**Background**

Assembly shops still load machines and sort small parts by hand, because larger robots don't fit on their benches. We need a small six-axis industrial arm that bolts to a bench, with a gripper and a depth camera to find parts. A separate controller cabinet drives it.

**Goals**

- Payload 3 kg, gripper and camera included, with its centre up to 80 mm in front of the tool face.
- Reach 655 mm from the waist axis to the wrist centre.
- Waist travel of at least 300°.
- At least 165°/s at waist, shoulder and elbow, and 360°/s at the three wrist axes.
- Repeatability ±0.03 mm.
- Grip parts up to 20 mm wide, and keep hold of them if the air fails.
- No joint may sag when power is cut.
- Positions must survive power cuts and routine upkeep.
- A joint that runs away must be stopped without harm to the main structure.

**Constraints**

- 1,000 a year. A middle-priced machine: cost counts, but after accuracy and life.
- Mass at most 42 kg with the hand.
- Sealing IP65, for coolant mist and wash-down.
- The base with its plugs, cables aside, must stand within 400 × 250 mm.
- The bench has a steel top with four M8 threads, 195 mm apart front to back and 160 mm across. Two 6 mm locating pins stand 200 mm apart across, 97 mm ahead of the rear threads.
- Tool face to ISO 9409-1-31.5-4-M5.
- The controller gives 200 V for motors and 24 V for auxiliaries, 1,000 W in all. Air is at 5 bar.
- The tool needs two air lines, 24 V and two sensor inputs. The camera needs USB.

Processes and suppliers are open.

# The design

**What the stretched arm asks of each joint**

1. **Links.** I set the shoulder 80 mm ahead of the waist, with an upper arm of 265 mm. The wrist centre lies 295 mm forward of the elbow and 95 mm above it. Stretched, that gives 80 + 265 + √(295² + 95²) = 655 mm.

2. **Load case.** The estimated masses are upper arm 4 kg, elbow 8, forearm 3 and wrist 1.3. With the payload's centre 80 mm past the flange, the shoulder holds 9.81 × (4×0.13 + 8×0.27 + 3×0.47 + 1.3×0.62 + 3×0.74) = 70 N m. The elbow holds about 25 N m. The wrist bend holds 9.81 × (3×0.165 + 1.3×0.045) = 5.4 N m, and so does the roll with the wrist bent square.

**Where the links and motors go**

3. **The upper arm hangs on one side.** A fork round the shoulder would add a second cheek and bearing, and close in the shoulder motor. One arm on the left is enough, because the elbow brings the load back to about the middle plane, 76 mm from the shoulder's output face. With the wrist straight, that tilts its bearing by only 15.3 × 9.81 × 0.076 = 11 N m.

4. **The roll axis passes above the elbow axis.** If they crossed, the roll motor, which reaches 79 mm behind the elbow axis, would run into the elbow's belt pulley. The 95 mm offset lets it pass over.

5. **Motors stand beside hollow reducers at J1 to J4.** An in-line motor is shorter, but it blocks the axis, and the wires would need outside loops. A belt moves the motor 34 to 47 mm aside and leaves a tube of 24 mm bore at J1 and J2, 16 at J3 and 14 at J4.

**Six drives with little backlash**

6. **Strain wave reducers** suit ±0.03 mm better than planetary gears, whose backlash is multiplied by the reach. Each brings its own crossed roller bearing.

| Joint | Motor, W | Holding need, N m | Rated / peak, N m | Speed, °/s |
|---|---|---|---|---|
| J1 waist | 400 | none | 82 / 178 | 250 |
| J2 shoulder | 400 | 70 | 87 / 204 | 187 |
| J3 elbow | 200 | 25 | 44 / 96 | 250 |
| J4 roll | 100 | 5.4 | 16 / 44 | 412 |
| J5 bend | 50 | 5.4 | 6.5 / 18 | 412 |
| J6 flange | 50 | by offset | 3.9 / 12 | 660 |

   J6 turns fastest at its motor: 110 rpm × 50 = 5,500 rpm, of 6,000 allowed. Its rated torque carries 3 kg with the centre 3.9 / 29.4 = 0.13 m off axis.

7. **Brakes sit in the motors of J1 to J5.** At J2 the brake holds 1.3 × 1.25 × 101 = 164 N m against 70. J6 has none, which keeps the wrist short.

8. **Screws carry the torque and dowels only clock.** A 4 mm pin 0.01 mm tight would need about 2.3 kN to press in, and that force would pass through the reducer's bearing. The dowels in the outputs therefore slide, and the next link shuts them in.

**Stops that break cheaply**

9. **J1:** a steel dog meets a sleeved 14 mm pin of soft S355 steel. The pin bends at about 9 kN and is renewed. Contact comes at 180° − asin(16/103) = 171°, just past the 170° software limit.

10. **J2 and J3:** dogs cast on the upper arm meet urethane buffers on bars, whose 10 mm dowels take the blow. I estimate 35 J and 19 J at full speed, to be tested. The buffer on the folding side of J3 is hard, so that the forearm stops short of the shoulder.

11. **J4 and J5:** without a stop, a runaway roll would tear the harness. The forearm's root is therefore milled back round a dog, which meets a sleeved 8 mm pin in the elbow's front. Contact comes at 180° − asin(14/54) = 165°, past the 160° software limit. J4's peak torque puts 44 / 0.052 = 850 N on the pin, about 6 mm out, which bends it with some 100 MPa; the blow at full speed is to be tested. The gap round the dog is 14 mm wide, so the run-in must also show that the camera's cable stays out of it. At J5 the wrist meets two sleeved 8 mm pins across the fork.

**Wires that twist instead of bending**

12. Through J1 to J4 the wires lie loose and greased, with 180 to 235 mm of each run along the axis. They are held on both sides of the joint, and each wire twists on its own. J6's two leads leave through a hollow trunnion on the J5 axis.

13. Two air lines run inside to ports on the forearm, beside a socket for 24 V and two inputs. The camera's USB cable stays outside, so a camera can be changed without opening the arm.

14. Absolute encoders are backed by three lithium cells, each behind a diode, so that one can be changed while the others hold the positions.

**Links that hold seals and seats**

15. **The five large links are A356 sand castings, T6.** A billet for the base alone would weigh 0.306 × 0.22 × 0.22 × 2,700 = 40 kg. Pressure dies can't release the closed hollows of all but the upper arm. At 1,000 a year, sand patterns and cores are cheap tooling; the price is a rough skin and more milling. Walls are 5 to 7 mm, with 1.3° of draft.

16. **The upper arm is an open channel**, so its joint screws and harness can be reached. At J2's peak torque its waist sees about 204,000 / 32,400 = 6 MPa, but twist loads it harder. With the forearm square to it, a blow on J1's stop brings up to 9,000 × 0.103 = 930 N m. A plain open channel would see 930,000 × 7 / 19,900 = 330 MPa, more than A356 bears. How far the hubs and the two ribs relieve it must be worked out before release; a metal cover could close the channel.

17. **Sealing.** Lip seals close the rotating gaps at J1 to J4 and at the trunnion; elsewhere the reducers' own seals do. Foam 1.5 mm thick is squeezed to 1 mm under the covers, with the squeeze set by bosses or milled rebates. A membrane vent lets the arm breathe, and a plugged port serves a leak test.

**The hand**

18. The pads stand 2 × (18 − 5.4 − 1.5) = 22.2 mm apart when open. A spring keeps 55 N on each jaw without air. At a friction of 0.4 that holds 44 N, twice the weight of a 2.2 kg part.

**Making**

- Sand cast and milled: base, shoulder, upper arm, elbow housing, forearm.
- Turned: turntable, trunnion, bearing housing, tool flange, cable tubes, reducer pulleys for J1 to J4, J1 stop pin.
- Milled: wrist housing, J6 plate, stop bars, dog, hand bracket, fingers.
- Moulded in PC-ABS, without undercuts: the covers.
- Laser-cut: steel plates, and the motor plates, which are then bored.
- Die-cut: foam gaskets.
- Bought: motors, reducers, belts, motor pulleys, seals, sockets, valve, gripper, camera.

**Assembly and service**

1. Build the J1 drive into the base, which stands on an open jig.
2. Join turntable and shoulder on the bench, then set them on J1.
3. Fit the J2 drive and hang the upper arm.
4. Build J4 and J3 into the elbow housing and screw it to the arm.
5. Mount the forearm through the opening in its fork. Add the wrist, the J5 reducer, the trunnion and its bearing, and slide in the J6 drive from the front. Then fit the J5 motor and belt, and mount the hand.
6. Thread the tested harnesses; they part at plugs in the base and under both motor covers.
7. Set each zero with a gauge while the holes under the covers can still be reached, then close the covers and run in.

To change a belt at J1 to J4, unplug that joint's harness and draw it back.

**Check against the brief**

- Payload 3 kg at 80 mm: met for holding on rated torque, closest at J2 (70 of 87 N m) and J5 (5.4 of 6.5); the fastest cycle is to be tested.
- Reach: met, 655 mm.
- Waist travel: met, 340°.
- Speeds: met, 187°/s at the slowest main axis and 412°/s at the slowest wrist axis.
- Repeatability: to be tested, especially settling after a fast waist move, which twists the upper arm.
- Grip: met, 22.2 mm. Holding without air: missed with wet parts, which the spring barely holds even at rest; to be tested with dry ones in motion.
- No sag: the brakes hold J1 to J5, but the drop until they close is to be tested; missed at J6, where an off-centre load may turn the flange. The brakes also act through belts, so a broken belt releases its joint.
- Positions kept: to be tested through a power cut and a cell change. Missed when a belt is changed: that lets the motor's encoder turn against the joint, at J1 to J4 it also unplugs the encoders further out from their cells, and the zeros must be set again.
- Runaway: J1 to J5 have stops, to be tested once the upper arm's twist at J1's is worked out. Missed at J6, which relies on software, as do poses where the folded arm could meet itself.
- Mass: met, 37.8 kg estimated.
- IP65: to be tested on the arm; missed at the camera, whose USB-C plug nothing seals, so a sealed camera or a hood must be found.
- Footprint: met, 337 × 220 mm with plugs.
- Bench: met for the bolts, 195 × 160 mm. Both pin holes are round, 200 mm apart and 97 mm ahead: one must become a slot, or an error in the pins' spacing may jam them.
- Tool face: met in its sizes, but the locating pin shuts in J6's dowel and must stay in the flange, so every tool needs a hole for it. The buyer must be asked whether the tools have one; otherwise J6's dowel must be shut in another way.
- Supply: to be tested. The motors add up to 1,200 W, so the fastest cycle must show that 1,000 W is enough. If not, the controller must stagger their peaks.
- Tool services: met, with two air ports, 24 V and two inputs in one socket, and a USB cable.
- Life: not shown. The reducers' hours must be worked out for the fastest cycle, and the twisting wires tested.
- Cost: not costed; the parts must be priced at 1,000 a year.

Two more weak spots remain. The outside loop at the wrist bends tighter than its cable likes at the ends of travel, so it must be made wider or get a cable made for that bend. The elbow casting has thick lugs on thin walls, so the first one should be sectioned.

**To do next**

None of these changes is in the model that follows. All five points hold up its release.

1. Move the brakes of J2 to J5 onto the reducers' input shafts, so that a broken belt can't drop the arm. To hold as much as now, J2's needs 1.3 × 1.25 = 1.6 N m; room for them must be found.
2. Give J6's motor a brake. This lengthens the wrist, so J5's load must be worked out again.
3. Put a piloted check valve on the gripper to trap its closing air. If coolant halves the friction, the spring alone holds 22 N, barely a 2.2 kg part. The camera's plug and cable lie under the gripper's ports, so a place for the valve must be found.
4. Give J6 a dog and a sleeved pin, which keeps it within one turn, and set urethane pads where the folded arm could meet itself. The pin needs room beside J6's reducer, and the pads need the poses in which the links meet.
5. Ask the buyer whether zeros may be set again after a belt change. Otherwise J1 to J5 each need a second, absolute encoder that reads the joint itself, for which they have no place yet, and J6's must work without cells.

design.py (build123d, millimetres) builds the pieces and their assembly, and ends with product, the parts list, where each made piece names the folder of its shop programs. Its other words: bodies: what moves as one, the first standing still; joins: how the copies of a body hold; joints: a tree, each at 0 in the pose drawn; stops: copies that meet at the end of a range; couples: gears, screws, belts and cables; order: each copy with the way it comes from, and how far; show: about six seconds of the product at work; stands: false if it is held, hung or bolted down; mounted: what a wall, door or bench holds; part_of: the larger machine; yearly: how many are made in a year; spec: the ratings, loads, sizes and flows of such a product; drives: what moves each axis; tools: tool points with their payload; harnesses: wires and cables with their ends, holds and runs, cut to length; tolerances: datums, sizes and fits that matter, by piece. Part 1 of 5:

FILE: design.py
"""Six-axis industrial arm, 655 mm reach, with a gripper and a depth camera on its flange."""

from collections import namedtuple
from functools import cache
from math import acos, asin, atan2, cos, degrees, hypot, pi, radians, sin, sqrt, tan

from build123d import *


def polar(r, angle):
    return r * cos(radians(angle)), r * sin(radians(angle))


# ---------------------------------------------------------------- axes

SHOULDER_HEIGHT, SHOULDER_OFFSET = 340, 80
UPPER_ARM, ELBOW_OFFSET, FOREARM, WRIST = 265, 95, 295, 85
AT_J1 = Vector(0, 0, 0)
AT_J2 = Vector(SHOULDER_OFFSET, 0, SHOULDER_HEIGHT)  # origin of shoulder and upper arm
AT_J3 = AT_J2 + (0, 0, UPPER_ARM)  # origin of the elbow housing
AT_J5 = AT_J3 + (FOREARM, 0, ELBOW_OFFSET)  # origin of forearm and wrist
AT_TOOL = AT_J5 + (WRIST, 0, 0)
X, Y, Z = Vector(1, 0, 0), Vector(0, 1, 0), Vector(0, 0, 1)
RANGES = {1: (-170, 170), 2: (-90, 135), 3: (-110, 81), 4: (-160, 160), 5: (-120, 120), 6: (-360, 360)}  # from the pose as drawn, where J3 reads 90
J1_FACE, J2_FACE, J3_FACE, J4_FACE, J5_FACE, J6_FACE = 224, 76, 66, 96, 28, 73  # reducers' output faces, along each axis

# ---------------------------------------------------------------- skin

DRAFT = tan(radians(1.3))
BLEND = 3  # in the castings' inside corners
GAP = 1  # between links, and under covers
GASKET = 1.5  # closed-cell foam, squeezed to the gap: by bosses under the moulded covers, in a rebate under the steel ones
COVER_BOSS = {3: 6, 4: 7.5}  # across, by screw
WASHERS = {4: (9, 4.3, 0.8), 5: (10, 5.3, 1), 8: (16, 8.4, 1.6)}  # ISO 7089
SEAL_WASHERS = {4: (7.2, 4, 1)}  # under the screws that pass a cover inside its gasket
CORD, CORD_SEAT = 1.5, 1.15  # O-rings, and the depth they lie in
SPOT = 2  # what a spot face takes off a cast boss

FOOT_LENGTH, FOOT_WIDTH, FOOT_HEIGHT = 244, 216, 16
FOOT_BOLTS = [(x, y) for x in (-85, 110) for y in (-80, 80)]
FOOT_BOLT, FOOT_LAND, LAND_WIDTH = 30, 14, 18  # M8 into the bench's steel top, on washers on milled lands
FOOT_PINS = [(12, -100), (12, 100)]  # 6 H7, for the bench's two locating pins
FOOT_PAD = (20, 36, 3, 13, 2)  # on each edge of the foot, for the cell's stop blocks
LEAK_PLUG, LEAK_FACE = (64, 188), 92.5  # M5 in the right side, through which the closed arm is tested for leaks
BENCH = Z * (FOOT_BOLT - FOOT_LAND - WASHERS[8][2])  # heights count from the bench; the assembly's frame starts at the bolts' tips
BASE_REAR, BASE_FRONT, BASE_HALF, BASE_TOP, BASE_WALL = -120, 100, 93, 216, 7
BASE_BEVEL = 17
OVERHANG_END, OVERHANG_LIP, OVERHANG_ROOT = -184, 188, 152
BASE_COLLAR = 91  # radius under the turntable
BOLT_POCKET = (44, 80, 66)  # wide, high, its back from the middle
J1_STOP = (-103, 0)

TABLE_RADIUS, TABLE_TOP = 88, 250
COLUMN_LENGTH, COLUMN_WIDTH, COLUMN_CORNER = 148, 108, 24
LEDGE_ENDS, LEDGE_HALF, LEDGE_THICK, LEDGE_RUNOUT = (-44, 36), 71, 7, 3  # at the column's foot
BARREL, TAIL, TAIL_LENGTH = 72, 28, 88  # the teardrop of shoulder and elbow
SHOULDER_TAIL, ELBOW_TAIL = 184, 155  # where the tails point, from +x toward +z
SHOULDER_HALF, ELBOW_HALF, BARREL_WALL = 56, 58, 6
HATCH_HEIGHT = 73.5  # the shoulder's slope, from J2

ARM_HUBS = (72, 66)
ARM_WAIST, ARM_SWEEP = 92, 90
ARM_INNER, ARM_PAD, ARM_RIM, ARM_WALL = 88, 81, 136, 7

ROLL_ROWS = [(-125, 50, 30, 148), (-12, 56, 35, 148), (78, 49, 43, 147)]  # x, half width, bottom, top
ROLL_CORNER, ROLL_WALL = 17, 5
REAR_SEAM, REAR_LEAN = (-101, 89), 12

FORE_ROOT, FORE_HALF, FORE_HIGH, FORE_NOSE, FORE_WALL = -216, 47, 52, 46, 6
FORK_BACK, FORK_HALF = -69, 32

MOTOR_COVER = [(0, 1), (66, 2.6), (91, 21)]  # height, and how far the outline has drawn in
ARM_COVER = [(0, 1.5), (9, 2), (19, 14)]
SIDE_COVER = [(0, 0), (8, 0.4), (17.5, 11)]
REAR_COVER = [(0, 100, -58, 59), (9, 99, -55, 55), (18, 97, -51, 49), (26, 94, -46, 41), (32, 90, -40, 33), (37, 84, -32, 24), (39.5, 74, -23, 15)]  # height, width, bottom, top
BULGE = (-193, -167, -92, -79, 33, 30.5)  # foot, crown, crown, foot along x; half height; height
COVER_WALL, COVER_PAD = 2.6, 3.5

# ---------------------------------------------------------------- drives

# Strain wave units to catalogue sizes. Depths count from the output face; rim is where the housing ends, wall what the driven link puts under its screws
Reducer = namedtuple("Reducer", "size d top seat length circle bolts m out out_circle out_bolts out_m cover shaft bore rim wall grams")
SIZE_25 = Reducer(25, 110, 8, 30, 44, 102, 12, 4, 86, 77, 12, 4, 90, 38, 29, 4, 9, 2100)
SIZE_20 = Reducer(20, 90, 7, 26, 40, 84, 12, 3, 72, 62, 12, 3, 75, 30, 21, 4, 9, 1380)
SIZE_17 = Reducer(17, 80, 7, 26, 42, 74, 8, 3, 62, 50, 8, 3, 62, 25, 19, 18, 10, 1000)
FLAT_14 = Reducer(14, 70, 10, 18, 20, 62, 8, 3, 44, 23, 6, 3, 50, 8, 0, 0, 3.5, 400)  # at ratio 80 it bears 7.7 N m on average and 19 at peak
SMALL_14 = Reducer(14, 58, 9, 28, 31, 51, 4, 3, 43, 30, 3, 4, 30, 16, 8, 0, 7, 350)
REDUCERS = {1: SIZE_25, 2: SIZE_25, 3: SIZE_20, 4: SIZE_17, 5: FLAT_14, 6: SMALL_14}
RATIOS = {1: 80, 2: 100, 3: 80, 4: 50, 5: 80, 6: 50}
STUB, PILOT, PLAY = 12, 3, 0.02  # the input shaft's free end; the depth of a link's pilot; off each shaft that is slid in
PRESS = 0.01  # what an m6 pin has over its size
DOWEL = (4, 10)
COLLAR, TUBE_PLAY, TUBE_WALL = (10, 2), 1, 1.5  # of an acetal cable tube: its collar over the bore, and thick; room to the fast shaft
TUBE_MOUTH, TUBE_PRESS, CABLE_WAY = 6, 0.1, 6.5  # its trumpet over the bore; its collar over the recess; the link's hole over the bore
SHAFT_SCREWS, SHAFT_THREAD = 6, 8.5  # M3 in the end of the hollow shafts of sizes 20 and 25
J6_WEB = (12, 2)  # closes the bore of J6's wave generator: a screw draws the motor's shaft against it

# AC servo motors
Frame = namedtuple("Frame", "side diagonal pilot circle m flange shaft shaft_length rotor cap key")
FRAME_60 = Frame(60, 80, 50, 70, 4, 7, 14, 30, 32, 44, (5, 20, 3))  # the motor maker's parallel key: wide, long, deep in the shaft
FRAME_40 = Frame(40, 54, 30, 46, 3, 4, 8, 25, 20, 36, (3, 16, 1.8))
Motor = namedtuple("Motor", "watts frame stator brake encoder torque amps grams")
MOTORS = {1: Motor(400, FRAME_60, 72, 30, 24, 1.27, 2.6, 1800), 3: Motor(200, FRAME_60, 56, 30, 22, 0.64, 1.5, 1350),
          4: Motor(100, FRAME_40, 52, 28, 22, 0.32, 0.9, 740), 5: Motor(50, FRAME_40, 46, 32, 24, 0.16, 0.6, 540),
          6: Motor(50, FRAME_40, 38, 0, 24, 0.16, 0.6, 340)}
MOTORS[2] = MOTORS[1]
# Phases and brake have sockets of their own, and each encoder one in and one out: the mouth, its place from the section's end, and across
MotorSocket = namedtuple("MotorSocket", "section plug mouth deep along across")
MOTOR_SOCKETS = {"power": MotorSocket("stator", "Micro-Fit 2x2", (7.4, 7.4), 6.5, 5.5, 0), "brake": MotorSocket("brake", "JST PA 2", (6.5, 5.8), 5, -10, 0),
                 "in": MotorSocket("encoder", "DF11 2x3", (8.5, 5.5), 5, -4, 5.5), "out": MotorSocket("encoder", "DF11 2x3", (8.5, 5.5), 5, -4, -5.5)}
ENCODER_BOSS = (23, 9)
J6_LEADS = {"power": (5, 2.6), "in": (-3.5, 3.8)}  # J6 has flying leads: before the J5 axis, and thick

# HTD belt stages: teeth on the motor and on the reducer, the belt, the gap from reducer to motor plate, the plate's screws and thickness
Stage = namedtuple("Stage", "pitch small large belt width hub gap m plate")
STAGES = {1: Stage(5, 24, 30, 230, 9, 8, 30, 5, 8), 3: Stage(5, 20, 25, 205, 9, 8, 48, 5, 8),
          4: Stage(3, 24, 36, 159, 6, 7, 25, 4, 6), 5: Stage(3, 24, 24, 318, 6, 7, 0, 4, 4)}
STAGES[2] = STAGES[1]
Tooth = namedtuple("Tooth", "cord root corner depth back face set_screw")
HTD = {5: Tooth(0.57, 1.56, 0.5, 2.16, 1.7, 11, 4), 3: Tooth(0.38, 1.02, 0.3, 1.28, 1.2, 7, 3)}  # the 3M groove's radius is 0.1 over the standard's
TOOTH_FLANK, PULLEY_FLANGE = 7, {(5, 24): 42, (5, 20): 36, (3, 24): 25}
SET_SCREW, FLAT, TENSION = 6, 0.5, 2

# The motor plates of J1 to J4 lie on four cast lugs, which lead the motors' heat into the walls: place, and the way to the wall
MOTOR_SEATS = {1: [(u, v) for u in (-40, 40) for v in (-38, 38)],
               2: [(*polar(49, way * angle), way * wall) for angle, wall in ((66, 85), (140, 140)) for way in (-1, 1)],
               3: [(83, 12, 35), (22, 47, 72), (-40, 34, 140), (-40, -34, -150)],
               4: [(u, way * 27, way * 90) for u in (-11, 24) for way in (-1, 1)],
               5: [(u, v) for u in (-31, 31) for v in (-14, 14)]}
SEAT_LUG = 16
PLATE_TIES = {1: (-38, 0, 90), 2: (-8, 0, 180), 3: (-7, 0, 180), 4: (*polar(36, 150), 330)}  # the harness's clip or bracket on each plate: place and turn
MOTOR_TURN = {1: 90, 2: -90, 3: 90, 4: 90}  # where the sockets look

# ---------------------------------------------------------------- inside the links

BASE_WINDOW, BOTTOM_PLATE, BOTTOM_RECESS = (-100, 82, -54, 54, 12), (-115, 97, -69, 69, 14), 5
BOTTOM_SCREWS = [(x, s * y) for x, y in ((-109, 40), (-40, 63), (30, 63), (91, 40)) for s in (-1, 1)]
PANEL, PANEL_WINDOW, PANEL_HEIGHT = (-71, 71, -60, 60, 8), (-56, 56, -51, 51, 8), 83
PANEL_SCREWS = [(u, v) for u in (-65, 65) for v in (-46, 46)]
Socket = namedtuple("Socket", "at flange holes back shell nut length")
POWER_INLET = Socket((22, 28), 50.8, 39.7, 41.3, 44.5, 50, 88)  # MIL-DTL-5015, shell 28
SIGNAL_INLET = Socket((-29, 28), 34, 26, 24, 26, 34, 70)
AIR_INLETS, VENT, CELL_EARTH, PANEL_EARTH = [(-46, -6), (-46, -24)], (-46, -42), (65, -17), (-24, 6.5)
BATTERY_BOARD, BATTERY_AT, BATTERY_HOLES = (62, 40), (8, -27), [(-27, -15), (27, -15), (27, 15)]
BATTERY_COVER, BATTERY_WINDOW = (-45, 45, -29, 29, 5), (-33, 33, -22, 22, 4)  # the cells come out with their cover
BATTERY_SCREWS = [(u, v) for u in (-40.5, 40.5) for v in (-19, 19)]
CONNECTOR_BOARD, CONNECTOR_AT, CONNECTOR_HOLES = (64, 84), (-52, 0), [(-27, -37), (27, -37), (27, 37), (-27, 33)]
BOARD, STANDOFF = 1.6, 8
PLATE, HATCH_PLATE, PANEL_PLATE = 2, 3, 4
# Each earth wire has a lug and a screw of its own, on a bare milled face
BASE_EARTH, EARTH_FACE, EARTH_SCREW = (-76, 0), 12, 10  # under the stop pin's rib
RIM_EARTHS = [(*polar(59, angle), angle) for angle in (107, 253)]  # under each motor cover

LEDGE_SCREWS = [(x, y) for x in (-35, -3) for y in (-64.5, 64.5)]
TABLE_SCREWS = [(x, y) for x in (-56, 56) for y in (-38, 38)]  # from beneath
TABLE_SPIGOT, TABLE_PILOT, TABLE_PLAY, TABLE_WELL, TABLE_DOWEL, TABLE_GRIP = 96, 5, 0.1, 88, (62, 20), 10
DOG_HEIGHT, SPARE_DOG_HEIGHT, DOG_ANGLES = 231, 226.5, range(30, 360, 30)  # plugged holes for curved dogs, on three screws each, that narrow the range
MARK_HEIGHT, MARK_ANGLES = 240, (-94, -80, -70)  # rivet holes for the plate with J1's zero mark
COLUMN_FLANGE = 14
HATCH, HATCH_WINDOW = [(-47, -7, 6), (47, -7, 6), (29, 102, 24), (-29, 102, 24)], [(-31, 6, 10), (31, 6, 10), (27, 102, 14), (-27, 102, 14)]
HATCH_SCREWS = [(s * 47.5, v) for v in (-2, 48, 98) for s in (-1, 1)]
RATING_PLATE, RATING_SHEET = [(-51, 87, 2), (51, 87, 2), *HATCH[2:]], 1.5  # on the hatch's lower end, under its last two screws
VALVE, VALVE_AT, VALVE_SCREWS, VALVE_POST = (60, 30, 20), -42, [(-18.5, 10), (18.5, 10)], 40  # on the turntable, with its ports up under the hatch
VALVE_PORTS = [(24, -2, 6), (7, -2, 6), (-9, -2, 4), (-24, -2, 4)]  # place, hose
VALVE_SOCKET = (0, 10)
COVER_POST, RIM_LUG = 65, 13

# Stop of J1: a dog let into the turntable meets a sleeved pin of mild steel. At full speed the pin bends, at about 9 kN, and is renewed
J1_PIN, J1_PIN_SEAT, J1_PIN_FREE, J1_PIN_HEAD, STOP_BUSH = 14, 28, 8, 3, (20, 30)
DOG_SEAT, DOG_FOOT, DOG_NOSE, DOG_SCREWS = 11, 7, (12, 20), [(-15, 0), (15, 0)]  # deep; the foot's radius; wide and long

# Stops of J2 and J3: a dog cast on the upper arm meets a urethane buffer at each end of a bar on the housing; two dowels take the blow.
# With 3 kg at full speed J2 brings 35 J and J3 19 J, which squeeze the buffers by a third, at 7.3 and 4.7 kN.
# Where J3 folds, a hard buffer stops the forearm short of the shoulder. Angles run from +x toward +z; over is how far past the range each end is met
Stop = namedtuple("Stop", "radius buffer length thick ends over dowels screws")
STOPS = {2: Stop(85, 25, 35, 24, (207, 274), (1.5, 1.5), (219, 253), (230, 242)), 3: Stop(82, 20, 30, 20, (35.7, 114.5), (0.7, 1.5), (58, 93), (69, 82))}
BUFFERS = {2: ("J2 stop buffer", "J2 stop buffer"), 3: ("J3 stop buffer", "J3 fold buffer")}
STOP_RADIUS, STOP_BAR, STOP_PAD = 82, 20, 62
STOP_GRIP, STOP_BOSS, STOP_DOWEL, BUFFER_STUD = 12, 18, (10, 20), (6, 8)
BUFFER_WAY = 106  # the upper arm's pad ends this far from J2

# Stop of J4: a sleeved pin in the elbow's front meets a dog on the forearm's root
J4_STOP, J4_PIN, J4_PIN_SEAT, J4_SLEEVE = (54, 48), (8, 28), 16, (12, 11)  # the first: radius and angle
J4_DOG = (8, 46.5, 13)  # half its width, the radius it stands on, long

J5_STOPS, J5_PIN, J5_PIN_HOLE, J5_SLEEVE = [(-53, -11.5), (-53, 11.5)], (8, 80), 7.98, (16, 40)

# Zero of each axis, in the pose as drawn: a 4 mm gauge pin passes a reamed hole in one link into a slot in the next.
# J6 takes a bridge gauge in two 3 mm holes
ZERO_PIN, ZERO_SLOT, J6_ZERO, J6_ZERO_AT = 4, 5, (3, 4), (10, -24)  # the last: off the wrist's middle, and degrees round the flange
ZEROS = {1: (-50, -63), 2: (0, 64.5), 3: (0, -57), 4: (-32.5, -36), 5: (32, 16)}

ARM_RIBS, ARM_RIB_TOP, ARM_TIE, ARM_TIE_PAD = (92, 180), 110, 136, 98
ARM_TIE_SEAT, ARM_EARTH, ARM_CLIP = (3, 25, -29, 29), (14, 21), 116
REAR_SCREWS = [(s * 42, v, 90 - s * 90) for s in (-1, 1) for v in (-34, 36)]
ELBOW_PLUGS = [((50, 114), 5, 11), ((50, 72), 8, 16)]  # place, thread, spot face
PLUG_FACE, PLUG_BOSS = 50, 10
EYE, EYE_FACE, EYE_BOSS = (-15, 0), 146, (21, 13)  # a plugged M8 for an eyebolt, over the centre of mass as drawn
ROOF_CLIP = (-45, 8)  # for the camera's cable

FORE_SCREWS = [(x, s * z, s * angle) for x, z, angle in ((-172, 39.2, 90), (-52, 36.1, 90), (28.2, 28.2, 45)) for s in (-1, 1)]
FORE_WINDOW, FORE_WEB, FORE_FLOOR = (-190, -78, -35, 35, 8), 29, 35
CHEEK_FLOOR, CHEEK_POCKET = 38, 28
J5_PLATE, J5_DOWEL = (80, 46), 17
FORE_PORTS, HAND_SOCKET, PORT_FACE, PORT_THREAD = [(-153, -24), (-153, -6)], (-92, 0), (49, 47), 8
FORE_CLIP, FORE_CLIP_FACE = (-156, 36), 48  # for the tool lead, behind the camera's sweep
HOSE_ELBOW, HOSE_TURNS = (11, 4.5), (55, 85)  # mouth from the stem, and over the port; where the hoses leave
SOCKET_SHANK = 16  # stands free inside, for the plug's nut
ROOT_TIE, ROOT_TIE_FACE = (-179, -9.5), 30.2  # a post for the harness clip
FORE_TIE, FORE_EARTH, WINDOW_TIE, FORE_LUG = (-80, -20, 0), (-80, 20, 0), (-130, 33, 90), 11  # lugs inside the right cover: place, and the way to the wall
Clip = namedtuple("Clip", "m bundle reach")
CLIPS, CLIP_BAND = {"Cable clip M4": Clip(4, 8.4, 9.5), "Cable clip M3": Clip(3, 2.9, 6), "Encoder lead clip": Clip(3, 3.6, 6),
                    "J1 harness clip": Clip(4, 8, 12), "Arm harness clip": Clip(4, 10, 12.5), "J4 harness clip": Clip(4, 9, 9.5)}, 1
TIE_POSTS = {"turntable": 20, "J2": 60, "J3": 40, "J4": 40}  # set each tie far from its joint, so that the harness twists over a long straight stretch

# The hollow trunnion turns with the wrist, in a sealed bearing in the right cheek
TRUNNION, GROMMET = (46, 3, 30, 39, 22), (24, 5, 2)  # flange, thick, the way under it, screw circle, bore; across, thick, its seat
LEAD_WAY = (-8, 8, 9, 24, 6.5)  # along the motor's pocket, for J6's leads as the drive slides in
BEARING_HOUSING = (64, 5.9, 48, 57)  # flange, thick, pilot, screw circle
BEARING_CAP = (39, 1.5)
BEARING, BEARING_FACE, LIP_SEAL = (30, 42, 7), 37, (37, 4)  # 6806
O_RINGS = {"cheek": 49, "trunnion": 31, "turntable": 97}

# The J6 motor and reducer are built on their plate and go into the wrist from the front, on flange sealant
WRIST_SIDE, WRIST_CORNER, WRIST_REAR, WRIST_POCKET, WRIST_WALL, J6_PLATE = 60, 10, -31, 43, 3, 8
WRIST_SCREWS, WRIST_DOWELS = [(u, v) for u in (-23.5, 23.5) for v in (-23.5, 23.5)], [(25.5, 12), (-25.5, -12)]
TOOL_COLLAR = 50
# ISO 9409-1-31.5-4-M5
TOOL_CIRCLE, TOOL_SPIGOT, TOOL_RECESS, TOOL_PIN, TOOL_PILOT = 31.5, (40, 6.5), (20, 4), 5, (16, 2)
TOOL_PIN_SEAT = 6.5  # the tool's pin is pressed into the loose flange so deep, and shuts in J6's dowel behind it

BRACKET_FOOT, BRACKET_LEG, BRACKET_WIDTH, BRACKET_SHEET = 15, 38, 20, 1.5  # cable bracket
BRACKET_HOLES = [(10.5, -5.5), (10.5, 5.5)]

# The hand, on the flange: u up, v to the right, w forward
HAND_PLATE, HAND_THICK, HAND_RECESS, HAND_GRIP = [(0, 0, 27), (-20, -26, 2), (20, -26, 2)], 13, 3, 5
HAND_WING, WING_THICK = (-27, 32, -48, -16.5, 4), 8  # stands forward, so that it clears the forearm at the ends of J5
HAND_FIN, FIN_TOP = (-22, 22, -24.5, -16.5, 2), 40
GRIPPER, GRIPPER_FOOT, GRIPPER_SCREWS = (46, 33, 54), 14, [(-14, 32), (14, 32)]
GRIPPER_PORTS, GRIPPER_CLIP, GRIPPER_DOWELS, CAMERA_SOCKET = (42, 56), (-12, 50), [(-16, 22), (16, 22)], (-42, 16)
GRIPPER_RECESS = (44, 16, 10)  # in its side: place, long, wide
JAW_OPEN, JAW_STROKE, JAW = 12, 11, (6, 12, 16)
FINGER, FINGER_HOLES, FINGER_PAD = (34, 12, 4), (4.5, 11.5), (12, 6, 1.5)  # holes and pads
FINGER_TIP = (14, 32, 5.4)
CAMERA, CAMERA_AT, CAMERA_SCREWS = (126, 30, 28), (3, -39.5), (-22.5, 22.5)  # its side lies on the fin

# ---------------------------------------------------------------- sketches and features


def ring(circle, count, start=0):
    return [polar(circle / 2, start + 360 * k / count) for k in range(count)]


def heading(angle):
    """A direction in the arm's plane."""
    return Vector(cos(radians(angle)), 0, sin(radians(angle)))


def side(y):
    """The arm's plane at y, seen from the right: u is x, v is z."""
    return Plane.XZ.offset(-y)


def left(y):
    """The same seen from the left: u is x, v is -z."""
    return Plane((0, y, 0), X, Y)


def under(plane):
    return Plane(plane.origin, plane.x_dir, -plane.z_dir)


def at(plane, u=0, v=0, w=0, turn=0):
    return Plane(plane.from_local_coords((u, v, w)), plane.x_dir.rotate(Axis((0, 0, 0), plane.z_dir), turn), plane.z_dir)


def arcs(circles, inset=0):
    """An outline runs anticlockwise round circles (u, v, r) like a belt, hollow where r is negative. Gives start, middle, end and radius of each arc."""
    circles = [(u, v, r - inset) for u, v, r in circles]
    normals = [atan2(b[1] - a[1], b[0] - a[0]) - acos((a[2] - b[2]) / hypot(b[0] - a[0], b[1] - a[1])) for a, b in zip(circles, circles[1:] + circles[:1])]
    found = []
    for k, (u, v, r) in enumerate(circles):
        start = normals[k - 1]
        sweep = (normals[k] - start) % (2 * pi) - (2 * pi if r < 0 else 0)
        found.append((*[(u + r * cos(start + sweep * t), v + r * sin(start + sweep * t)) for t in (0, 0.5, 1)], r))
    return found


def outline(circles, inset=0):
    bends = arcs(circles, inset)
    with BuildSketch() as sketch:
        with BuildLine():
            for k, (start, middle, end, _) in enumerate(bends):
                Line(bends[k - 1][2], start)
                ThreePointArc(start, middle, end)
        make_face()
    face = sketch.face()
    return face if face.normal_at().Z > 0 else -face


def rounded(corners):
    """The circles of a polygon (u, v, corner radius), anticlockwise."""
    circles = []
    for k, (u, v, r) in enumerate(corners):
        back, on = ((Vector(*corners[(k + step) % len(corners)][:2]) - (u, v)).normalized() for step in (-1, 1))
        turn = on.cross(back).Z
        centre = Vector(u, v) + (back + on) * (r / abs(turn))
        circles.append((centre.X, centre.Y, r if turn > 0 else -r))
    return circles


def oblong(u0, u1, v0, v1, r):
    return [(u0 + r, v0 + r, r), (u1 - r, v0 + r, r), (u1 - r, v1 - r, r), (u0 + r, v1 - r, r)]


def crowned(half, v0, v1, r):
    """An oblong across the parting at u = 0, with draft to both sides."""
    u, drop = half - r, (half - r) * DRAFT
    return [(-u, v0 + r + drop, r), (0, v0 + r, r), (u, v0 + r + drop, r), (u, v1 - r - drop, r), (0, v1 - r, r), (-u, v1 - r - drop, r)]


def drafted(circles, y0, y1, inset=0, parting=0):
    """Sections of a cast body from y0 to y1 that narrows away from the parting."""
    stations = (y0, parting, y1) if y0 < parting < y1 else (y0, y1)
    return [side(y) * outline(circles, inset + abs(y - parting) * DRAFT) for y in stations]


def lying_in(shape, plane):
    return [e for e in shape.edges() if all(abs(plane.to_local_coords(e @ t).Z) < 1e-3 for t in (0, 0.5, 1))]


def section(points):
    """Half the section (r, z) of a turned piece, anticlockwise; two points with the same third number are the ends of a rounding of that radius."""
    with BuildSketch(Plane.XZ) as sketch:
        with BuildLine():
            for a, b in zip(points, points[1:] + points[:1]):
                if rounding(a, b):
                    RadiusArc(a[:2], b[:2], -rounding(a, b))
                elif a[:2] != b[:2]:
                    Line(a[:2], b[:2])
        make_face()
    return sketch.sketch


def rounding(a, b):
    return a[2] if a[2:] and a[2:] == b[2:] else 0


def disc(d, at=(0, 0)):
    with BuildSketch() as sketch:
        with Locations(at):
            Circle(d / 2)
    return sketch.face()


def axis_plane(k, origin=AT_J1):
    """Joint k at its reducer's output face: z toward the driven link, x toward the motor."""
    at, x, z = {1: (Z * J1_FACE, X, Z),
                2: (AT_J2 + Y * J2_FACE, heading(SHOULDER_TAIL), Y),
                3: (AT_J3 + Y * J3_FACE, heading(ELBOW_TAIL), Y),
                4: (AT_J3 + (J4_FACE, 0, ELBOW_OFFSET), -Z, X),
                5: (AT_J5 + Y * J5_FACE, -X, -Y),
                6: (AT_J5 + X * J6_FACE, Z, X)}[k]
    return Plane(at - origin, x, z)


# ---------------------------------------------------------------- the links' outer bodies

OVERHANG_SLOPE = (OVERHANG_LIP - OVERHANG_ROOT) / (BASE_REAR - OVERHANG_END)
TEARDROP = [(0, 0, BARREL), (TAIL_LENGTH, 0, TAIL)]
FLANK = degrees(acos((BARREL - TAIL) / TAIL_LENGTH))
COLUMN_FOOT = Plane((-SHOULDER_OFFSET, 0, TABLE_TOP - SHOULDER_HEIGHT), -Y, Z)  # u across, v forward
COLUMN = crowned(COLUMN_WIDTH / 2, -COLUMN_LENGTH / 2, COLUMN_LENGTH / 2, COLUMN_CORNER)
LEDGE_REAR, LEDGE_FRONT, LEDGE_TOP = *(x - SHOULDER_OFFSET for x in LEDGE_ENDS), COLUMN_FOOT.origin.Z + LEDGE_THICK
LEDGE = oblong(LEDGE_REAR, LEDGE_FRONT, LEDGE_TOP - 20, LEDGE_TOP + 3.5, 2.5)  # as cast
LEDGE_CUT = [(x, LEDGE_TOP + LEDGE_RUNOUT, LEDGE_RUNOUT) for x in (LEDGE_REAR - 6, LEDGE_FRONT - 1)]  # its milled top runs out short of the stop bar's thread
HATCH_PLANE = Plane(heading(SHOULDER_TAIL - FLANK) * HATCH_HEIGHT, Y, heading(SHOULDER_TAIL - FLANK))  # u across, v down the slope
REAR_PLANE = Plane((REAR_SEAM[0], 0, REAR_SEAM[1]), -Y, heading(180 - REAR_LEAN))  # u across, v up the seam
HOLLOW = ARM_WAIST / 2 + ARM_SWEEP
DOGBONE = [(0, 0, ARM_HUBS[0]), (HOLLOW, 96, -ARM_SWEEP), (HOLLOW, 182, -ARM_SWEEP), (0, UPPER_ARM, ARM_HUBS[1]), (-HOLLOW, 182, -ARM_SWEEP), (-HOLLOW, 96, -ARM_SWEEP)]
FORE_SIDE = [(FORE_ROOT - 10, 9 - FORE_HIGH, 10), (13, -13, FORE_NOSE - 13), (13, 13, FORE_NOSE - 13), (FORE_ROOT - 10, FORE_HIGH - 9, 10)]
FORE_COVER = [(-181, -29, 16), (13, -13, 27), (13, 13, 27), (-181, 29, 16)]


def teardrop(angle):
    return [(0, 0, BARREL), (*polar(TAIL_LENGTH, angle), TAIL)]


def stop_spots(angles, radius=STOP_RADIUS):
    return [polar(radius, angle) for angle in sorted(angles)]


def stop_pad(k, top):
    stop = STOPS[k]
    circles = [(*spot, STOP_BAR / 2 + 1) for spot in stop_spots(stop.dowels + stop.screws, STOP_RADIUS - 1.5)] + [(*polar(45, sum(stop.screws) / 2), 10)]
    return [side(y) * outline(circles, (y - STOP_PAD) * DRAFT) for y in (STOP_PAD - STOP_BOSS, top)]


def arm_dog(k, hub, z):
    """Each face meets its buffer squarely, just past the end of the range."""
    stop = STOPS[k]
    low, high = RANGES[k] if k == 3 else (-RANGES[k][1], -RANGES[k][0])
    flanks = []
    for angle, way in ((stop.ends[1] - low + stop.over[1], 1), (stop.ends[0] - high - stop.over[0], -1)):
        inner, outer = (Vector(stop.radius + reach, way * stop.length).rotate(Axis.Z, angle) for reach in (-stop.buffer / 2, stop.buffer / 2 + 3))
        flanks.append([(p.X, p.Y, 2.5) for p in (inner.normalized() * (hub - 8), inner, outer)])
    return [at(side(y), 0, z) * outline(rounded(flanks[0] + flanks[1][::-1]), (STOP_PAD + stop.thick / 2 - y) * DRAFT) for y in (STOP_PAD + GAP, ARM_INNER + 1)]


def j4_dog_room():
    """What is milled off the forearm's root, all round but for the dog, which stands opposite the pin in the pose as drawn."""
    half, neck, _ = J4_DOG
    outer0, outer1, inner1, inner0 = [(p.X, p.Y, 3) for u, way in ((72, 1), (72, -1), (neck + 2.5, -1), (neck + 2.5, 1))
                                      for p in [Vector(u, way * (half + 3)).rotate(Axis.Z, 180 - J4_STOP[1])]]
    return [outer0, (0, 0, 75), outer1, inner1, (0, 0, -neck), inner0]


def base_body(wall=0):
    """The base's box and overhang, bevelled along the top and front edges; with a wall, the room in it."""
    lip = [(OVERHANG_END, BASE_TOP), (OVERHANG_END, OVERHANG_LIP)] if not wall else [(OVERHANG_END + 12, BASE_TOP), (OVERHANG_END + 12, OVERHANG_LIP - 12 * OVERHANG_SLOPE)]
    with BuildPart() as body:
        with BuildSketch(Plane.XZ):
            Polygon((BASE_REAR, -40), (BASE_FRONT, -40), (BASE_FRONT, BASE_TOP), *lip, (BASE_REAR, OVERHANG_ROOT), align=None)
            if wall:
                offset(amount=-wall, kind=Kind.INTERSECTION)
        extrude(amount=BASE_HALF - wall, taper=degrees(atan2(DRAFT, 1)))
        flank = ShapeList(lying_in(body, side(wall - BASE_HALF)))
        chamfer([flank.sort_by(Axis.X)[-1], flank.sort_by(Axis.Z)[-1]], BASE_BEVEL - wall * 0.6)
        fillet([e for e in body.edges() if e.center().Y < -1 and e.center().Z > 0], 4 if wall else 6)
        mirror(about=Plane.XZ)
    return body.part


def bolt_pocket(way, wall=0):
    wide, high, back = BOLT_POCKET
    x = FOOT_BOLTS[0][0]
    circles = oblong(x - wide / 2, x + wide / 2, FOOT_HEIGHT, FOOT_HEIGHT + high, 5)
    flare = (BASE_HALF - back) * DRAFT * 1.5
    mouth = oblong(x - wide / 2 - flare, x + wide / 2 + flare, FOOT_HEIGHT, FOOT_HEIGHT + high + flare, 5)
    return [side(way * (back - wall)) * outline(circles, -wall), side(way * (BASE_HALF + 1)) * outline(mouth, -wall)]


@cache
def base_skin():
    with BuildPart() as skin:
        add(base_body())
        crown = FOOT_HEIGHT + 70 * DRAFT
        loft([side(y) * outline(oblong(BASE_REAR - 2, BASE_REAR - 2 + FOOT_LENGTH, -12, crown, 6), abs(y) * DRAFT) for y in (-FOOT_WIDTH / 2, 0, FOOT_WIDTH / 2)], ruled=True)
        fillet(skin.edges(Select.NEW).filter_by_position(Axis.Z, FOOT_HEIGHT - 2, crown + 1), BLEND)
        for way in (-1, 1):
            loft([side(way * (FOOT_WIDTH / 2 + h)) * outline(oblong(*FOOT_PAD), h / 4) for h in (-1, 2)], ruled=True)
        top = J1_FACE - 4
        revolve(section([(0, top - 34), (BASE_COLLAR, top - 34), (BASE_COLLAR, top - 4), (BASE_COLLAR - 3, top), (0, top)]), Axis.Z)
        for way in (-1, 1):
            loft(bolt_pocket(way), ruled=True, mode=Mode.SUBTRACT)
            fillet(lying_in(skin, side(way * BOLT_POCKET[2])), BLEND)
        split(bisect_by=Plane.XY)
    return skin.part


@cache
def shoulder_skin():
    with BuildPart() as skin:
        extrude(COLUMN_FOOT * outline(COLUMN), 170)
        split(bisect_by=HATCH_PLANE, keep=Keep.BOTTOM)
        brow = [HATCH_PLANE.offset(h) * outline(crowned(90, -15 + h / 2, 200, 20)) for h in (-150, 2)]
        loft(brow, ruled=True, mode=Mode.INTERSECT)
        with BuildPart() as barrel:
            loft(drafted(teardrop(SHOULDER_TAIL), -SHOULDER_HALF, SHOULDER_HALF + 3), ruled=True)
            fillet(lying_in(barrel, side(SHOULDER_HALF + 3)), 3)
        loft([side(y) * disc(2 * (BARREL - 0.5 - y * DRAFT)) for y in (SHOULDER_HALF - 6, J2_FACE - 4)], ruled=True)
        loft(drafted(LEDGE, -LEDGE_HALF, LEDGE_HALF), ruled=True)
        loft(stop_pad(2, STOP_PAD + SPOT), ruled=True)
        split(bisect_by=COLUMN_FOOT)
    return skin.part


@cache
def upper_arm_skin():
    with BuildPart() as skin:
        loft(drafted(DOGBONE, ARM_INNER, ARM_RIM, parting=ARM_RIM), ruled=True)
        fillet(lying_in(skin, side(ARM_INNER)), 5)
        for z, r, face in zip((0, UPPER_ARM), ARM_HUBS, (J2_FACE, J3_FACE)):
            loft([side(y) * disc(2 * (r - 0.7 - (ARM_RIM - y) * DRAFT), (0, z)) for y in (face - 3, ARM_INNER + 8)], ruled=True)
            fillet(skin.edges(Select.NEW), BLEND)
        with BuildPart() as pad:
            corner = sqrt((BUFFER_WAY + 13) ** 2 - 26 ** 2)
            shape = [(26, corner, 12), (0, 155, 38), (-26, corner, 12), (0, 0, -BUFFER_WAY)]
            loft([side(ARM_INNER + 1) * outline(shape), side(ARM_PAD) * outline(shape, 3)], ruled=True)
            fillet(lying_in(pad, side(ARM_PAD)), 5)
        fillet(skin.edges(Select.NEW), BLEND)
        for k, hub, z in zip(STOPS, ARM_HUBS, (0, UPPER_ARM)):
            loft(arm_dog(k, hub, z), ruled=True)
    return skin.part


def roll_sections(wall=0):
    return [Plane.YZ.offset(x) * outline(crowned(half, bottom, top, ROLL_CORNER), wall) for x, half, bottom, top in ROLL_ROWS]


@cache
def elbow_skin():
    with BuildPart() as skin:
        loft(roll_sections(), ruled=True)
        split(bisect_by=REAR_PLANE, keep=Keep.BOTTOM)
        with BuildPart() as barrel:
            loft(drafted(teardrop(ELBOW_TAIL), -ELBOW_HALF, ELBOW_HALF), ruled=True)
            fillet(lying_in(barrel, side(ELBOW_HALF)), 5)
        loft([side(y) * disc(2 * (65.5 - y * DRAFT)) for y in (ELBOW_HALF - 6, J3_FACE - 4)], ruled=True)
        fillet(skin.edges(Select.NEW), BLEND)
        loft(stop_pad(3, STOP_PAD), ruled=True)
    return skin.part


@cache
def forearm_skin():
    """Without the fork's gap, which a core forms."""
    with BuildPart() as skin:
        loft(drafted(FORE_SIDE, -FORE_HALF, FORE_HALF), ruled=True)
        fillet(lying_in(skin, side(FORE_HALF)) + lying_in(skin, side(-FORE_HALF)), 5)
        split(bisect_by=Plane.YZ.offset(FORE_ROOT))
        loft([Plane.YZ.offset(FORE_ROOT + x) * disc(d) for x, d in ((-1, 126), (20, 142), (300, 142))], ruled=True, mode=Mode.INTERSECT)
    return skin.part


def dish(circles, rows, radii, wall=0):
    """A cover's outer body on z = 0, with a skirt, a bevel and a flat crown; with a wall, the room in it."""
    (_, rim), (knee, waist), (top, crown) = rows
    slope = atan2(crown - waist, top - knee)
    rows = [(0, rim + wall), (knee - wall * tan(slope / 2), waist + wall), (top - wall, crown + wall * tan(pi / 4 - slope / 2))]
    with BuildPart() as body:
        loft([Plane.XY.offset(h) * outline(circles, inset) for h, inset in rows], ruled=True)
        for (h, _), r in zip(rows[1:], radii):
            fillet(lying_in(body, Plane.XY.offset(h)), r - wall)
    return body.part


def motor_cover_body(wall=0):
    return dish(TEARDROP, MOTOR_COVER, (14, 7), wall)


def arm_cover_body(wall=0):
    return dish(DOGBONE, ARM_COVER, (9, 12), wall)


def belt_cover_body(wall=0):
    return dish(FORE_COVER, SIDE_COVER, (7, 7), wall)


def bulged_cover_body(wall=0):
    rear, crown0, crown1, front, half, height = BULGE
    low = SIDE_COVER[1][0]
    with BuildPart() as body:
        loft([Plane.XY.offset(low - wall) * outline(oblong(rear, front + 4, -half - 6, half + 6, 7), wall * 0.8),
              Plane.XY.offset(height - wall) * outline(oblong(crown0, crown1, -half, half, 7), wall * 0.7)], ruled=True)
        fillet(lying_in(body, Plane.XY.offset(height - wall)), 4 - wall)
        add(belt_cover_body(wall))
    return body.part


def rear_cover_body(wall=0):
    """A hood that sweeps down from the roll housing's top."""
    sections = []
    for k, (h, wide, bottom, top) in enumerate(REAR_COVER):
        lean = radians(8 + 70 * (k / (len(REAR_COVER) - 1)) ** 2)
        sections.append(Plane.XY.offset(h - wall * sin(lean) * bool(k)) * outline(oblong(-wide / 2, wide / 2, bottom, top - wall * 0.15, ROLL_CORNER), wall * cos(lean)))
    with BuildPart() as body:
        loft(sections)
    return body.part


# ---------------------------------------------------------------- machined features

# Each starts on its plane and runs against the plane's z. The programs are written from the same lists.
Seat = namedtuple("Seat", "name plane d depth fit lead spots", defaults=(False, 0, [(0, 0)]))
Holes = namedtuple("Holes", "name plane spots d depth kind fine", defaults=("drill", 0))  # drill, tap, ream, flat; a fine thread's pitch
Pocket = namedtuple("Pocket", "name plane circles depth")
Slot = namedtuple("Slot", Pocket._fields)
Groove = namedtuple("Groove", "name plane radius start end width depth")
PITCH, FINE = {3: 0.5, 4: 0.7, 5: 0.8, 6: 1, 8: 1.25}, 1


def drilled(holes):
    """The drill's diameter, and how deep it runs at that diameter."""
    if holes.kind == "tap":
        pitch = holes.fine or PITCH[holes.d]
        return round(holes.d - pitch + 0.01, 1), holes.depth + 2 * pitch
    return (round(holes.d - (0.2 if holes.d < 13 else 0.5), 1), holes.depth + 1) if holes.kind == "ream" else (holes.d, holes.depth)


def thread_for(m, engaged):
    return round(engaged + 1.5 * PITCH[m] + 0.2, 1)


def cutter(feature):
    """What one feature takes away, about its own origin."""
    with BuildPart() as tool:
        if isinstance(feature, Seat):
            r, lead = feature.d / 2, feature.lead
            mouth = [(r, -lead), (r + lead, 0)] if lead else [(r, 0)]
            revolve(section([(0, -feature.depth), (r, -feature.depth), *mouth, (0, 0)]), Axis.Z)
        elif isinstance(feature, Holes):
            r, (core, deep) = feature.d / 2, drilled(feature)
            point = 0 if feature.kind == "flat" else core / 2 * tan(radians(20))
            step = [(core / 2, -feature.depth), (r, -feature.depth)] if core < feature.d else []
            revolve(section([(0, -deep - point), (core / 2, -deep), *step, (r, 0), (0, 0)]), Axis.Z)
        elif isinstance(feature, (Pocket, Slot)):
            extrude(outline(feature.circles), -feature.depth)
        else:
            with BuildSketch():
                SlotArc(Edge.make_circle(feature.radius, start_angle=feature.start, end_angle=feature.end), feature.width)
            extrude(amount=feature.depth, dir=-Z)
    return tool.part


def machined(features):
    return [(feature.plane.location * Pos(*spot)) * tool for feature in features for tool in [cutter(feature)] for spot in getattr(feature, "spots", [(0, 0)])]


def ring_screw(r):
    return {25: 30, 20: 25, 17: 25, 14: 14 if r is FLAT_14 else 25}[r.size]


def ring_spots(r):
    return ring(r.circle, r.bolts, 0 if r is SMALL_14 else 180 / r.bolts)


def output_spots(r):
    return ring(r.out_circle, 4)[1:] if r is SMALL_14 else ring(r.out_circle, r.out_bolts, 180 / r.out_bolts)


def seat_ring(r):
    """How far the casting's ring runs on behind the reducer's seat."""
    return r.length - r.seat - (0 if r.m == 4 else 2)


def reducer_seat(k, origin):
    r, plane = REDUCERS[k], axis_plane(k, origin)
    return [Seat(f"J{k} seal seat", plane.offset(-r.rim), r.d + 8, 4, lead=0.5),
            Seat(f"J{k} reducer seat", plane.offset(-r.rim - 4), r.d + 1, r.seat - r.rim - 4),
            Seat(f"J{k} reducer pilot", plane.offset(-r.seat), r.cover, seat_ring(r) + 1, True, 0.5),
            Holes(f"J{k} reducer screws", plane.offset(-r.seat), ring_spots(r), r.m, thread_for(r.m, 2 * r.m), "tap")]


def pin_slot(name, plane, spot, d, depth):
    """For a pin that clocks a piece on its pilot: long toward the pilot's axis."""
    r, angle = hypot(*spot), degrees(atan2(spot[1], spot[0]))
    return Slot(name, plane, [(*polar(r + way * 0.5, angle), d / 2 + PLAY) for way in (-1, 1)], depth)


def output_seat(k, origin):
    r, plane = REDUCERS[k], under(axis_plane(k, origin))
    return [Seat(f"J{k} output pilot", plane.offset(PILOT), r.out, PILOT, True, 0.5),
            Seat(f"J{k} cable way", plane, r.bore + CABLE_WAY, r.wall + 3, lead=0.5),
            Holes(f"J{k} output screws", plane, output_spots(r), CLEAR[r.out_m], r.wall + 3),
            pin_slot(f"J{k} dowel", plane, (r.out_circle / 2, 0), DOWEL[0], DOWEL[1] / 2 + 0.5)]


CLEAR = {3: 3.4, 4: 4.5, 5: 5.5, 6: 6.6, 8: 9}


def plate_plane(k, origin=AT_J1):
    """Where a motor plate lies on its lugs: z toward the motor."""
    return under(axis_plane(k, origin).offset(-REDUCERS[k].length - STAGES[k].gap))


def motor_seat(k, origin):
    plane, spots, m = plate_plane(k, origin), spots_of(MOTOR_SEATS[k]), STAGES[k].m
    return [Holes(f"J{k} motor seat", plane.offset(SPOT), spots, 2 * (m + 5 + TENSION), SPOT, "flat"),
            Holes(f"J{k} motor plate screws", plane, spots, m, thread_for(m, 2.3 * m), "tap")]


def stop_seat(k):
    return [Holes("stop bar screws", left(STOP_PAD), mirrored(stop_spots(STOPS[k].screws)), 8, STOP_BOSS + 3, "tap"),
            Holes("stop bar dowels", left(STOP_PAD), mirrored(stop_spots(STOPS[k].dowels)), STOP_DOWEL[0], STOP_DOWEL[1] / 2, "ream")]


def zero_spots(k, behind):
    """Behind: for a plane that is seen from the other side."""
    return mirrored([ZEROS[k]]) if behind else [ZEROS[k]]


def zero_hole(k, plane, depth, behind=False):
    return Holes(f"J{k} zero", plane, zero_spots(k, behind), ZERO_PIN, depth + 1, "ream")


def zero_slot(k, plane, behind=False):
    return pin_slot(f"J{k} zero", plane, *zero_spots(k, behind), ZERO_PIN, ZERO_SLOT)


def rebate(kind, plane):
    window, width = REBATES[kind]
    return Pocket(f"{kind} gasket's rebate", plane, [(u, v, r + width) for u, v, r in window], GAP)


def cord_seat(name, plane):
    return Seat("O-ring seat", plane, O_RINGS[name] + 2 * CORD, CORD_SEAT)


def mirrored(spots):
    return [(u, -v) for u, v in spots]


def moved(spots, at):
    return [(u + at[0], v + at[1]) for u, v in spots]


def table_rim(angle, z):
    return Plane((*polar(TABLE_RADIUS, angle), z), Z, (*polar(1, angle), 0))


def spots_of(screws):
    return [screw[:2] for screw in screws]


def centre_distance(stage):
    """Of the two pulleys, for a belt of stock length."""
    straight = stage.belt - stage.pitch * (stage.small + stage.large) / 2
    return (straight + sqrt(straight ** 2 - 2 * (stage.pitch * (stage.large - stage.small) / pi) ** 2)) / 4


MOTOR_COVER_SCREWS = [(TAIL_LENGTH + TAIL - 10.5, 0, 0)] + [(*polar(BARREL - 10.5, angle), angle) for angle in (94, 180, 266)]
ARM_SCREWS = [(x, z + hub, angle) for hub, r, angles in ((0, ARM_HUBS[0], (15, 165, 235, 305)), (UPPER_ARM, ARM_HUBS[1], (-15, 55, 125, 195))) for angle in angles for x, z in [polar(r - 9, angle)]]
ARM_SCREWS += [(way * (ARM_WAIST / 2 - 9), ARM_TIE, 90 - way * 90) for way in (-1, 1)]
FLOOR_PLANE = under(Plane.XY)
PANEL_PLANE = Plane((BASE_REAR - 3, 0, PANEL_HEIGHT), -Y, -X)
TABLE_PLANE = Plane(COLUMN_FOOT.origin, X, -Z)
SHOULDER_RIM = Plane(-Y * SHOULDER_HALF, heading(SHOULDER_TAIL), -Y)
ELBOW_RIM = Plane(-Y * ELBOW_HALF, heading(ELBOW_TAIL), -Y)
ARM_PLANE = Plane(Y * ARM_RIM, -X, Y)
ARM_POST = Plane((ARM_EARTH[0], ARM_TIE_PAD, ARM_TIE), -Z, Y)
ARM_TIE_SHAPE = oblong(*ARM_TIE_SEAT[:2], ARM_TIE + ARM_TIE_SEAT[2], ARM_TIE + ARM_TIE_SEAT[3], 4)
ARM_EARTHS = [(way * ARM_EARTH[1], 0) for way in (1, -1)]
ARM_CLIP_PLANE = Plane((ARM_WAIST / 2 - (ARM_RIM - ARM_CLIP) * DRAFT, ARM_CLIP, ARM_TIE), -Z, (1, -DRAFT, 0))
ROOF_FALL = (ROLL_ROWS[0][3] - ROLL_ROWS[1][3]) / (ROLL_ROWS[1][0] - ROLL_ROWS[0][0])
ROOF_PLANE = at(Plane(Z * (ROLL_ROWS[0][3] + ROLL_ROWS[0][0] * ROOF_FALL), (1, 0, -ROOF_FALL), (ROOF_FALL, DRAFT, 1)), *ROOF_CLIP, PLAY)

TABLE_BRACKET = Plane((0, -12, J1_FACE + SIZE_25.wall), -Y, Z)
VALVE_FOOT, VALVE_POSTS = Plane((VALVE_AT, 0, J1_FACE + SIZE_25.wall), Y, Z), mirrored(VALVE_SCREWS)
J5_MOTOR = -centre_distance(STAGES[5])
WRIST_FRONT = J6_FACE - SMALL_14.seat
WRIST_SEAM, J6_SEAT = Plane(X * (WRIST_FRONT - J6_PLATE), Z, X), Plane(X * WRIST_FRONT, Z, X)
TRUNNION_SEAT = side(TRUNNION[1] - WRIST_SIDE / 2)
TOOL_THICK = WRIST - J6_FACE
J1_PIN_PLANE = Plane((*J1_STOP, BASE_TOP - J1_PIN_FREE), X, Z)
BASE_EARTH_PLANE = Plane((*BASE_EARTH, J1_PIN_PLANE.origin.Z - J1_PIN_SEAT - BASE_WALL + SPOT), X, -Z)
DOG_PLANE = Plane((TABLE_RADIUS - DOG_SEAT, 0, DOG_HEIGHT), Y, X)
ELBOW_FRONT = Plane((ROLL_ROWS[-1][0], 0, ELBOW_OFFSET), Y, X)
ROOT_PLANE = under(Plane.YZ.offset(FORE_ROOT))
ARM_FLOOR, FORE_REAR = ARM_INNER + ARM_WALL, FORE_WINDOW[0] - 0.5
REBATES = {"bottom": (oblong(*BASE_WINDOW), 5), "panel": (oblong(*PANEL_WINDOW), 5), "hatch": (HATCH_WINDOW, 3.7), "battery": (oblong(*BATTERY_WINDOW), 4)}  # round a window, so wide

BASE_CUTS = [
    Pocket("bottom plate recess", FLOOR_PLANE, [(u, v, r + 0.5) for u, v, r in oblong(*BOTTOM_PLATE)], BOTTOM_RECESS), rebate("bottom", FLOOR_PLANE.offset(-BOTTOM_RECESS)),
    Holes("bottom plate screws", FLOOR_PLANE.offset(-BOTTOM_RECESS), BOTTOM_SCREWS, 4, thread_for(4, 8), "tap"),
    Holes("foot bolts", FLOOR_PLANE, FOOT_BOLTS, CLEAR[8], FOOT_HEIGHT + 2), Holes("locating pins", FLOOR_PLANE, FOOT_PINS, 6, FOOT_HEIGHT + 1, "ream"),
    *[Pocket("rear bolt's land", plane, [(FOOT_BOLTS[0][0] + end * LAND_WIDTH / 2, up * (FOOT_LAND + 9), 9) for end in (-1, 1)], FOOT_WIDTH / 2 - FOOT_BOLTS[1][1] + LAND_WIDTH / 2)
      for plane, up in ((side(-FOOT_WIDTH / 2), 1), (left(FOOT_WIDTH / 2), -1))],
    Holes("front bolts' lands", Plane.XY.offset(FOOT_LAND + 4), FOOT_BOLTS[2:], LAND_WIDTH, 4, "flat"),
    *reducer_seat(1, AT_J1), *motor_seat(1, AT_J1), zero_slot(1, axis_plane(1).offset(-SIZE_25.rim)),
    Seat("room for the stop pin to bend", J1_PIN_PLANE.offset(J1_PIN_FREE + 1), STOP_BUSH[0] + 2, J1_PIN_FREE + 1),
    Holes("stop pin", J1_PIN_PLANE, [(0, 0)], J1_PIN, J1_PIN_SEAT, "ream"),
    Holes("earth face", BASE_EARTH_PLANE.offset(SPOT), [(0, 0)], EARTH_FACE + 2, SPOT, "flat"), Holes("earth screw", BASE_EARTH_PLANE, [(0, 0)], 4, thread_for(4, EARTH_SCREW), "tap"),
    Holes("leak plug's face", side(-BASE_HALF), [LEAK_PLUG], 11, BASE_HALF - LEAK_FACE, "flat"), Holes("leak plug", side(-LEAK_FACE), [LEAK_PLUG], 5, BASE_WALL + 2, "tap"),
    rebate("panel", PANEL_PLANE), Holes("panel screws", PANEL_PLANE, [*PANEL_SCREWS, CELL_EARTH], 4, 10, "tap")]
TABLE_CUTS = [
    *output_seat(1, AT_J1)[2:],
    Holes("shoulder screw heads", under(Plane.XY.offset(J1_FACE - PILOT)), TABLE_SCREWS, 11, TABLE_TOP - TABLE_GRIP - J1_FACE + PILOT, "flat"),
    Holes("shoulder screws", under(Plane.XY.offset(TABLE_TOP - TABLE_GRIP)), TABLE_SCREWS, CLEAR[6], TABLE_GRIP + 1),
    Holes("ledge screws", Plane.XY.offset(TABLE_TOP), LEDGE_SCREWS, 6, thread_for(6, 9), "tap"),
    Holes("shoulder dowel", Plane.XY.offset(TABLE_TOP), [TABLE_DOWEL], DOWEL[0], DOWEL[1] / 2, "ream"),
    Holes("cable bracket", TABLE_BRACKET, BRACKET_HOLES, 3, thread_for(3, 5), "tap"),
    Holes("valve posts", VALVE_FOOT, VALVE_POSTS, 3, thread_for(3, 5), "tap"),
    Pocket("stop dog's seat", DOG_PLANE.offset(DOG_SEAT), [(*spot, DOG_FOOT + PLAY) for spot in DOG_SCREWS], DOG_SEAT),
    Holes("stop dog screws", DOG_PLANE, DOG_SCREWS, 6, thread_for(6, 11), "tap")]
TABLE_ZERO = zero_hole(1, Plane.XY.offset(TABLE_TOP), TABLE_TOP - J1_FACE + PILOT)
DOG_HOLES = [Holes("spare dog", table_rim(angle, SPARE_DOG_HEIGHT), [(0, 0)], 6, thread_for(6, 9), "tap") for angle in DOG_ANGLES]
RIM_CUTS = DOG_HOLES + [Holes("mark plate", table_rim(angle, MARK_HEIGHT), [(0, 0)], 3, 6) for angle in MARK_ANGLES]
SHOULDER_CUTS = [
    Holes("cover posts and earth", SHOULDER_RIM, spots_of(MOTOR_COVER_SCREWS + RIM_EARTHS), 4, RIM_LUG + 2, "tap"),
    *reducer_seat(2, AT_J2), *motor_seat(2, AT_J2), zero_slot(2, left(J2_FACE - SIZE_25.rim), True),
    Groove("stop bar's seat", left(STOP_PAD + SPOT), STOP_RADIUS, -STOPS[2].dowels[1] - 8, -STOPS[2].dowels[0] + 8, STOP_BAR + 2, SPOT), *stop_seat(2),
    Seat("turntable pilot", TABLE_PLANE, TABLE_SPIGOT, TABLE_PILOT + 1, True), cord_seat("turntable", TABLE_PLANE),
    Holes("turntable screws", TABLE_PLANE, TABLE_SCREWS, 6, thread_for(6, 10), "tap"),
    pin_slot("turntable dowel", TABLE_PLANE, (TABLE_DOWEL[0], -TABLE_DOWEL[1]), DOWEL[0], DOWEL[1] / 2 + 0.5),
    Holes("ledge screws", TABLE_PLANE, LEDGE_SCREWS, CLEAR[6], LEDGE_THICK + 4),
    *[Pocket("ledge", side(y), LEDGE_CUT, LEDGE_HALF - SHOULDER_HALF) for y in (-LEDGE_HALF, SHOULDER_HALF)],
    rebate("hatch", HATCH_PLANE), Holes("hatch screws", HATCH_PLANE, HATCH_SCREWS, 3, thread_for(3, 5.5), "tap")]
UPPER_ARM_CUTS = [
    Seat("J2 hub, and the dog's inner side", side(STOP_PAD + GAP), 2 * (BARREL + GAP), J2_FACE - PILOT - STOP_PAD - GAP),
    *output_seat(2, AT_J2), *output_seat(3, AT_J2),
    *[zero_hole(k, at(side(face - PILOT), 0, z), ARM_FLOOR - face + PILOT) for k, face, z in ((2, J2_FACE, 0), (3, J3_FACE, UPPER_ARM))],
    *[Holes(f"J{k} screw faces", axis_plane(k, AT_J2).offset(REDUCERS[k].wall + SPOT), output_spots(REDUCERS[k]), 9, SPOT, "flat") for k in (2, 3)],
    Holes("clip post", ARM_POST, [(0, 0)], 4, thread_for(4, 8), "tap"),
    Holes("earth screws", ARM_POST, ARM_EARTHS, 4, thread_for(4, EARTH_SCREW), "tap"),
    Holes("cover screws", ARM_PLANE, spots_of(ARM_SCREWS), 4, thread_for(4, 7.5), "tap")]
CLIP_CUTS = [Holes("lead clip", ARM_CLIP_PLANE, [(0, 0)], 3, thread_for(3, 6), "tap")]
ROOF_CUTS = [Holes("cable clip", ROOF_PLANE, [(0, 0)], 3, ROLL_WALL + 1.5, "tap")]
ELBOW_CUTS = [
    Holes("cover posts and earth", ELBOW_RIM, spots_of(MOTOR_COVER_SCREWS + RIM_EARTHS), 4, RIM_LUG + 2, "tap"),
    *[Seat("plug face", side(-PLUG_FACE - 3), face, 3, spots=[spot]) for spot, _, face in ELBOW_PLUGS],
    *[Holes("sight holes for the J4 belt and pulley", side(-PLUG_FACE), [spot], m, PLUG_BOSS + 3, "tap") for spot, m, _ in ELBOW_PLUGS],
    *reducer_seat(3, AT_J3), *motor_seat(3, AT_J3), zero_slot(3, left(J3_FACE - SIZE_20.rim), True), *stop_seat(3),
    *reducer_seat(4, AT_J3), *motor_seat(4, AT_J3), zero_slot(4, ELBOW_FRONT),
    Holes("J4 stop pin", ELBOW_FRONT, [polar(*J4_STOP)], J4_PIN[0], J4_PIN_SEAT, "ream"),
    Seat("eyebolt's face", Plane.XY.offset(EYE_FACE + SPOT), EYE_BOSS[0], SPOT, spots=[EYE]), Holes("eyebolt", Plane.XY.offset(EYE_FACE), [EYE], 8, EYE_BOSS[1] + 3, "tap"),
    Holes("rear cover screws", REAR_PLANE, spots_of(REAR_SCREWS), 4, thread_for(4, 7.5), "tap")]
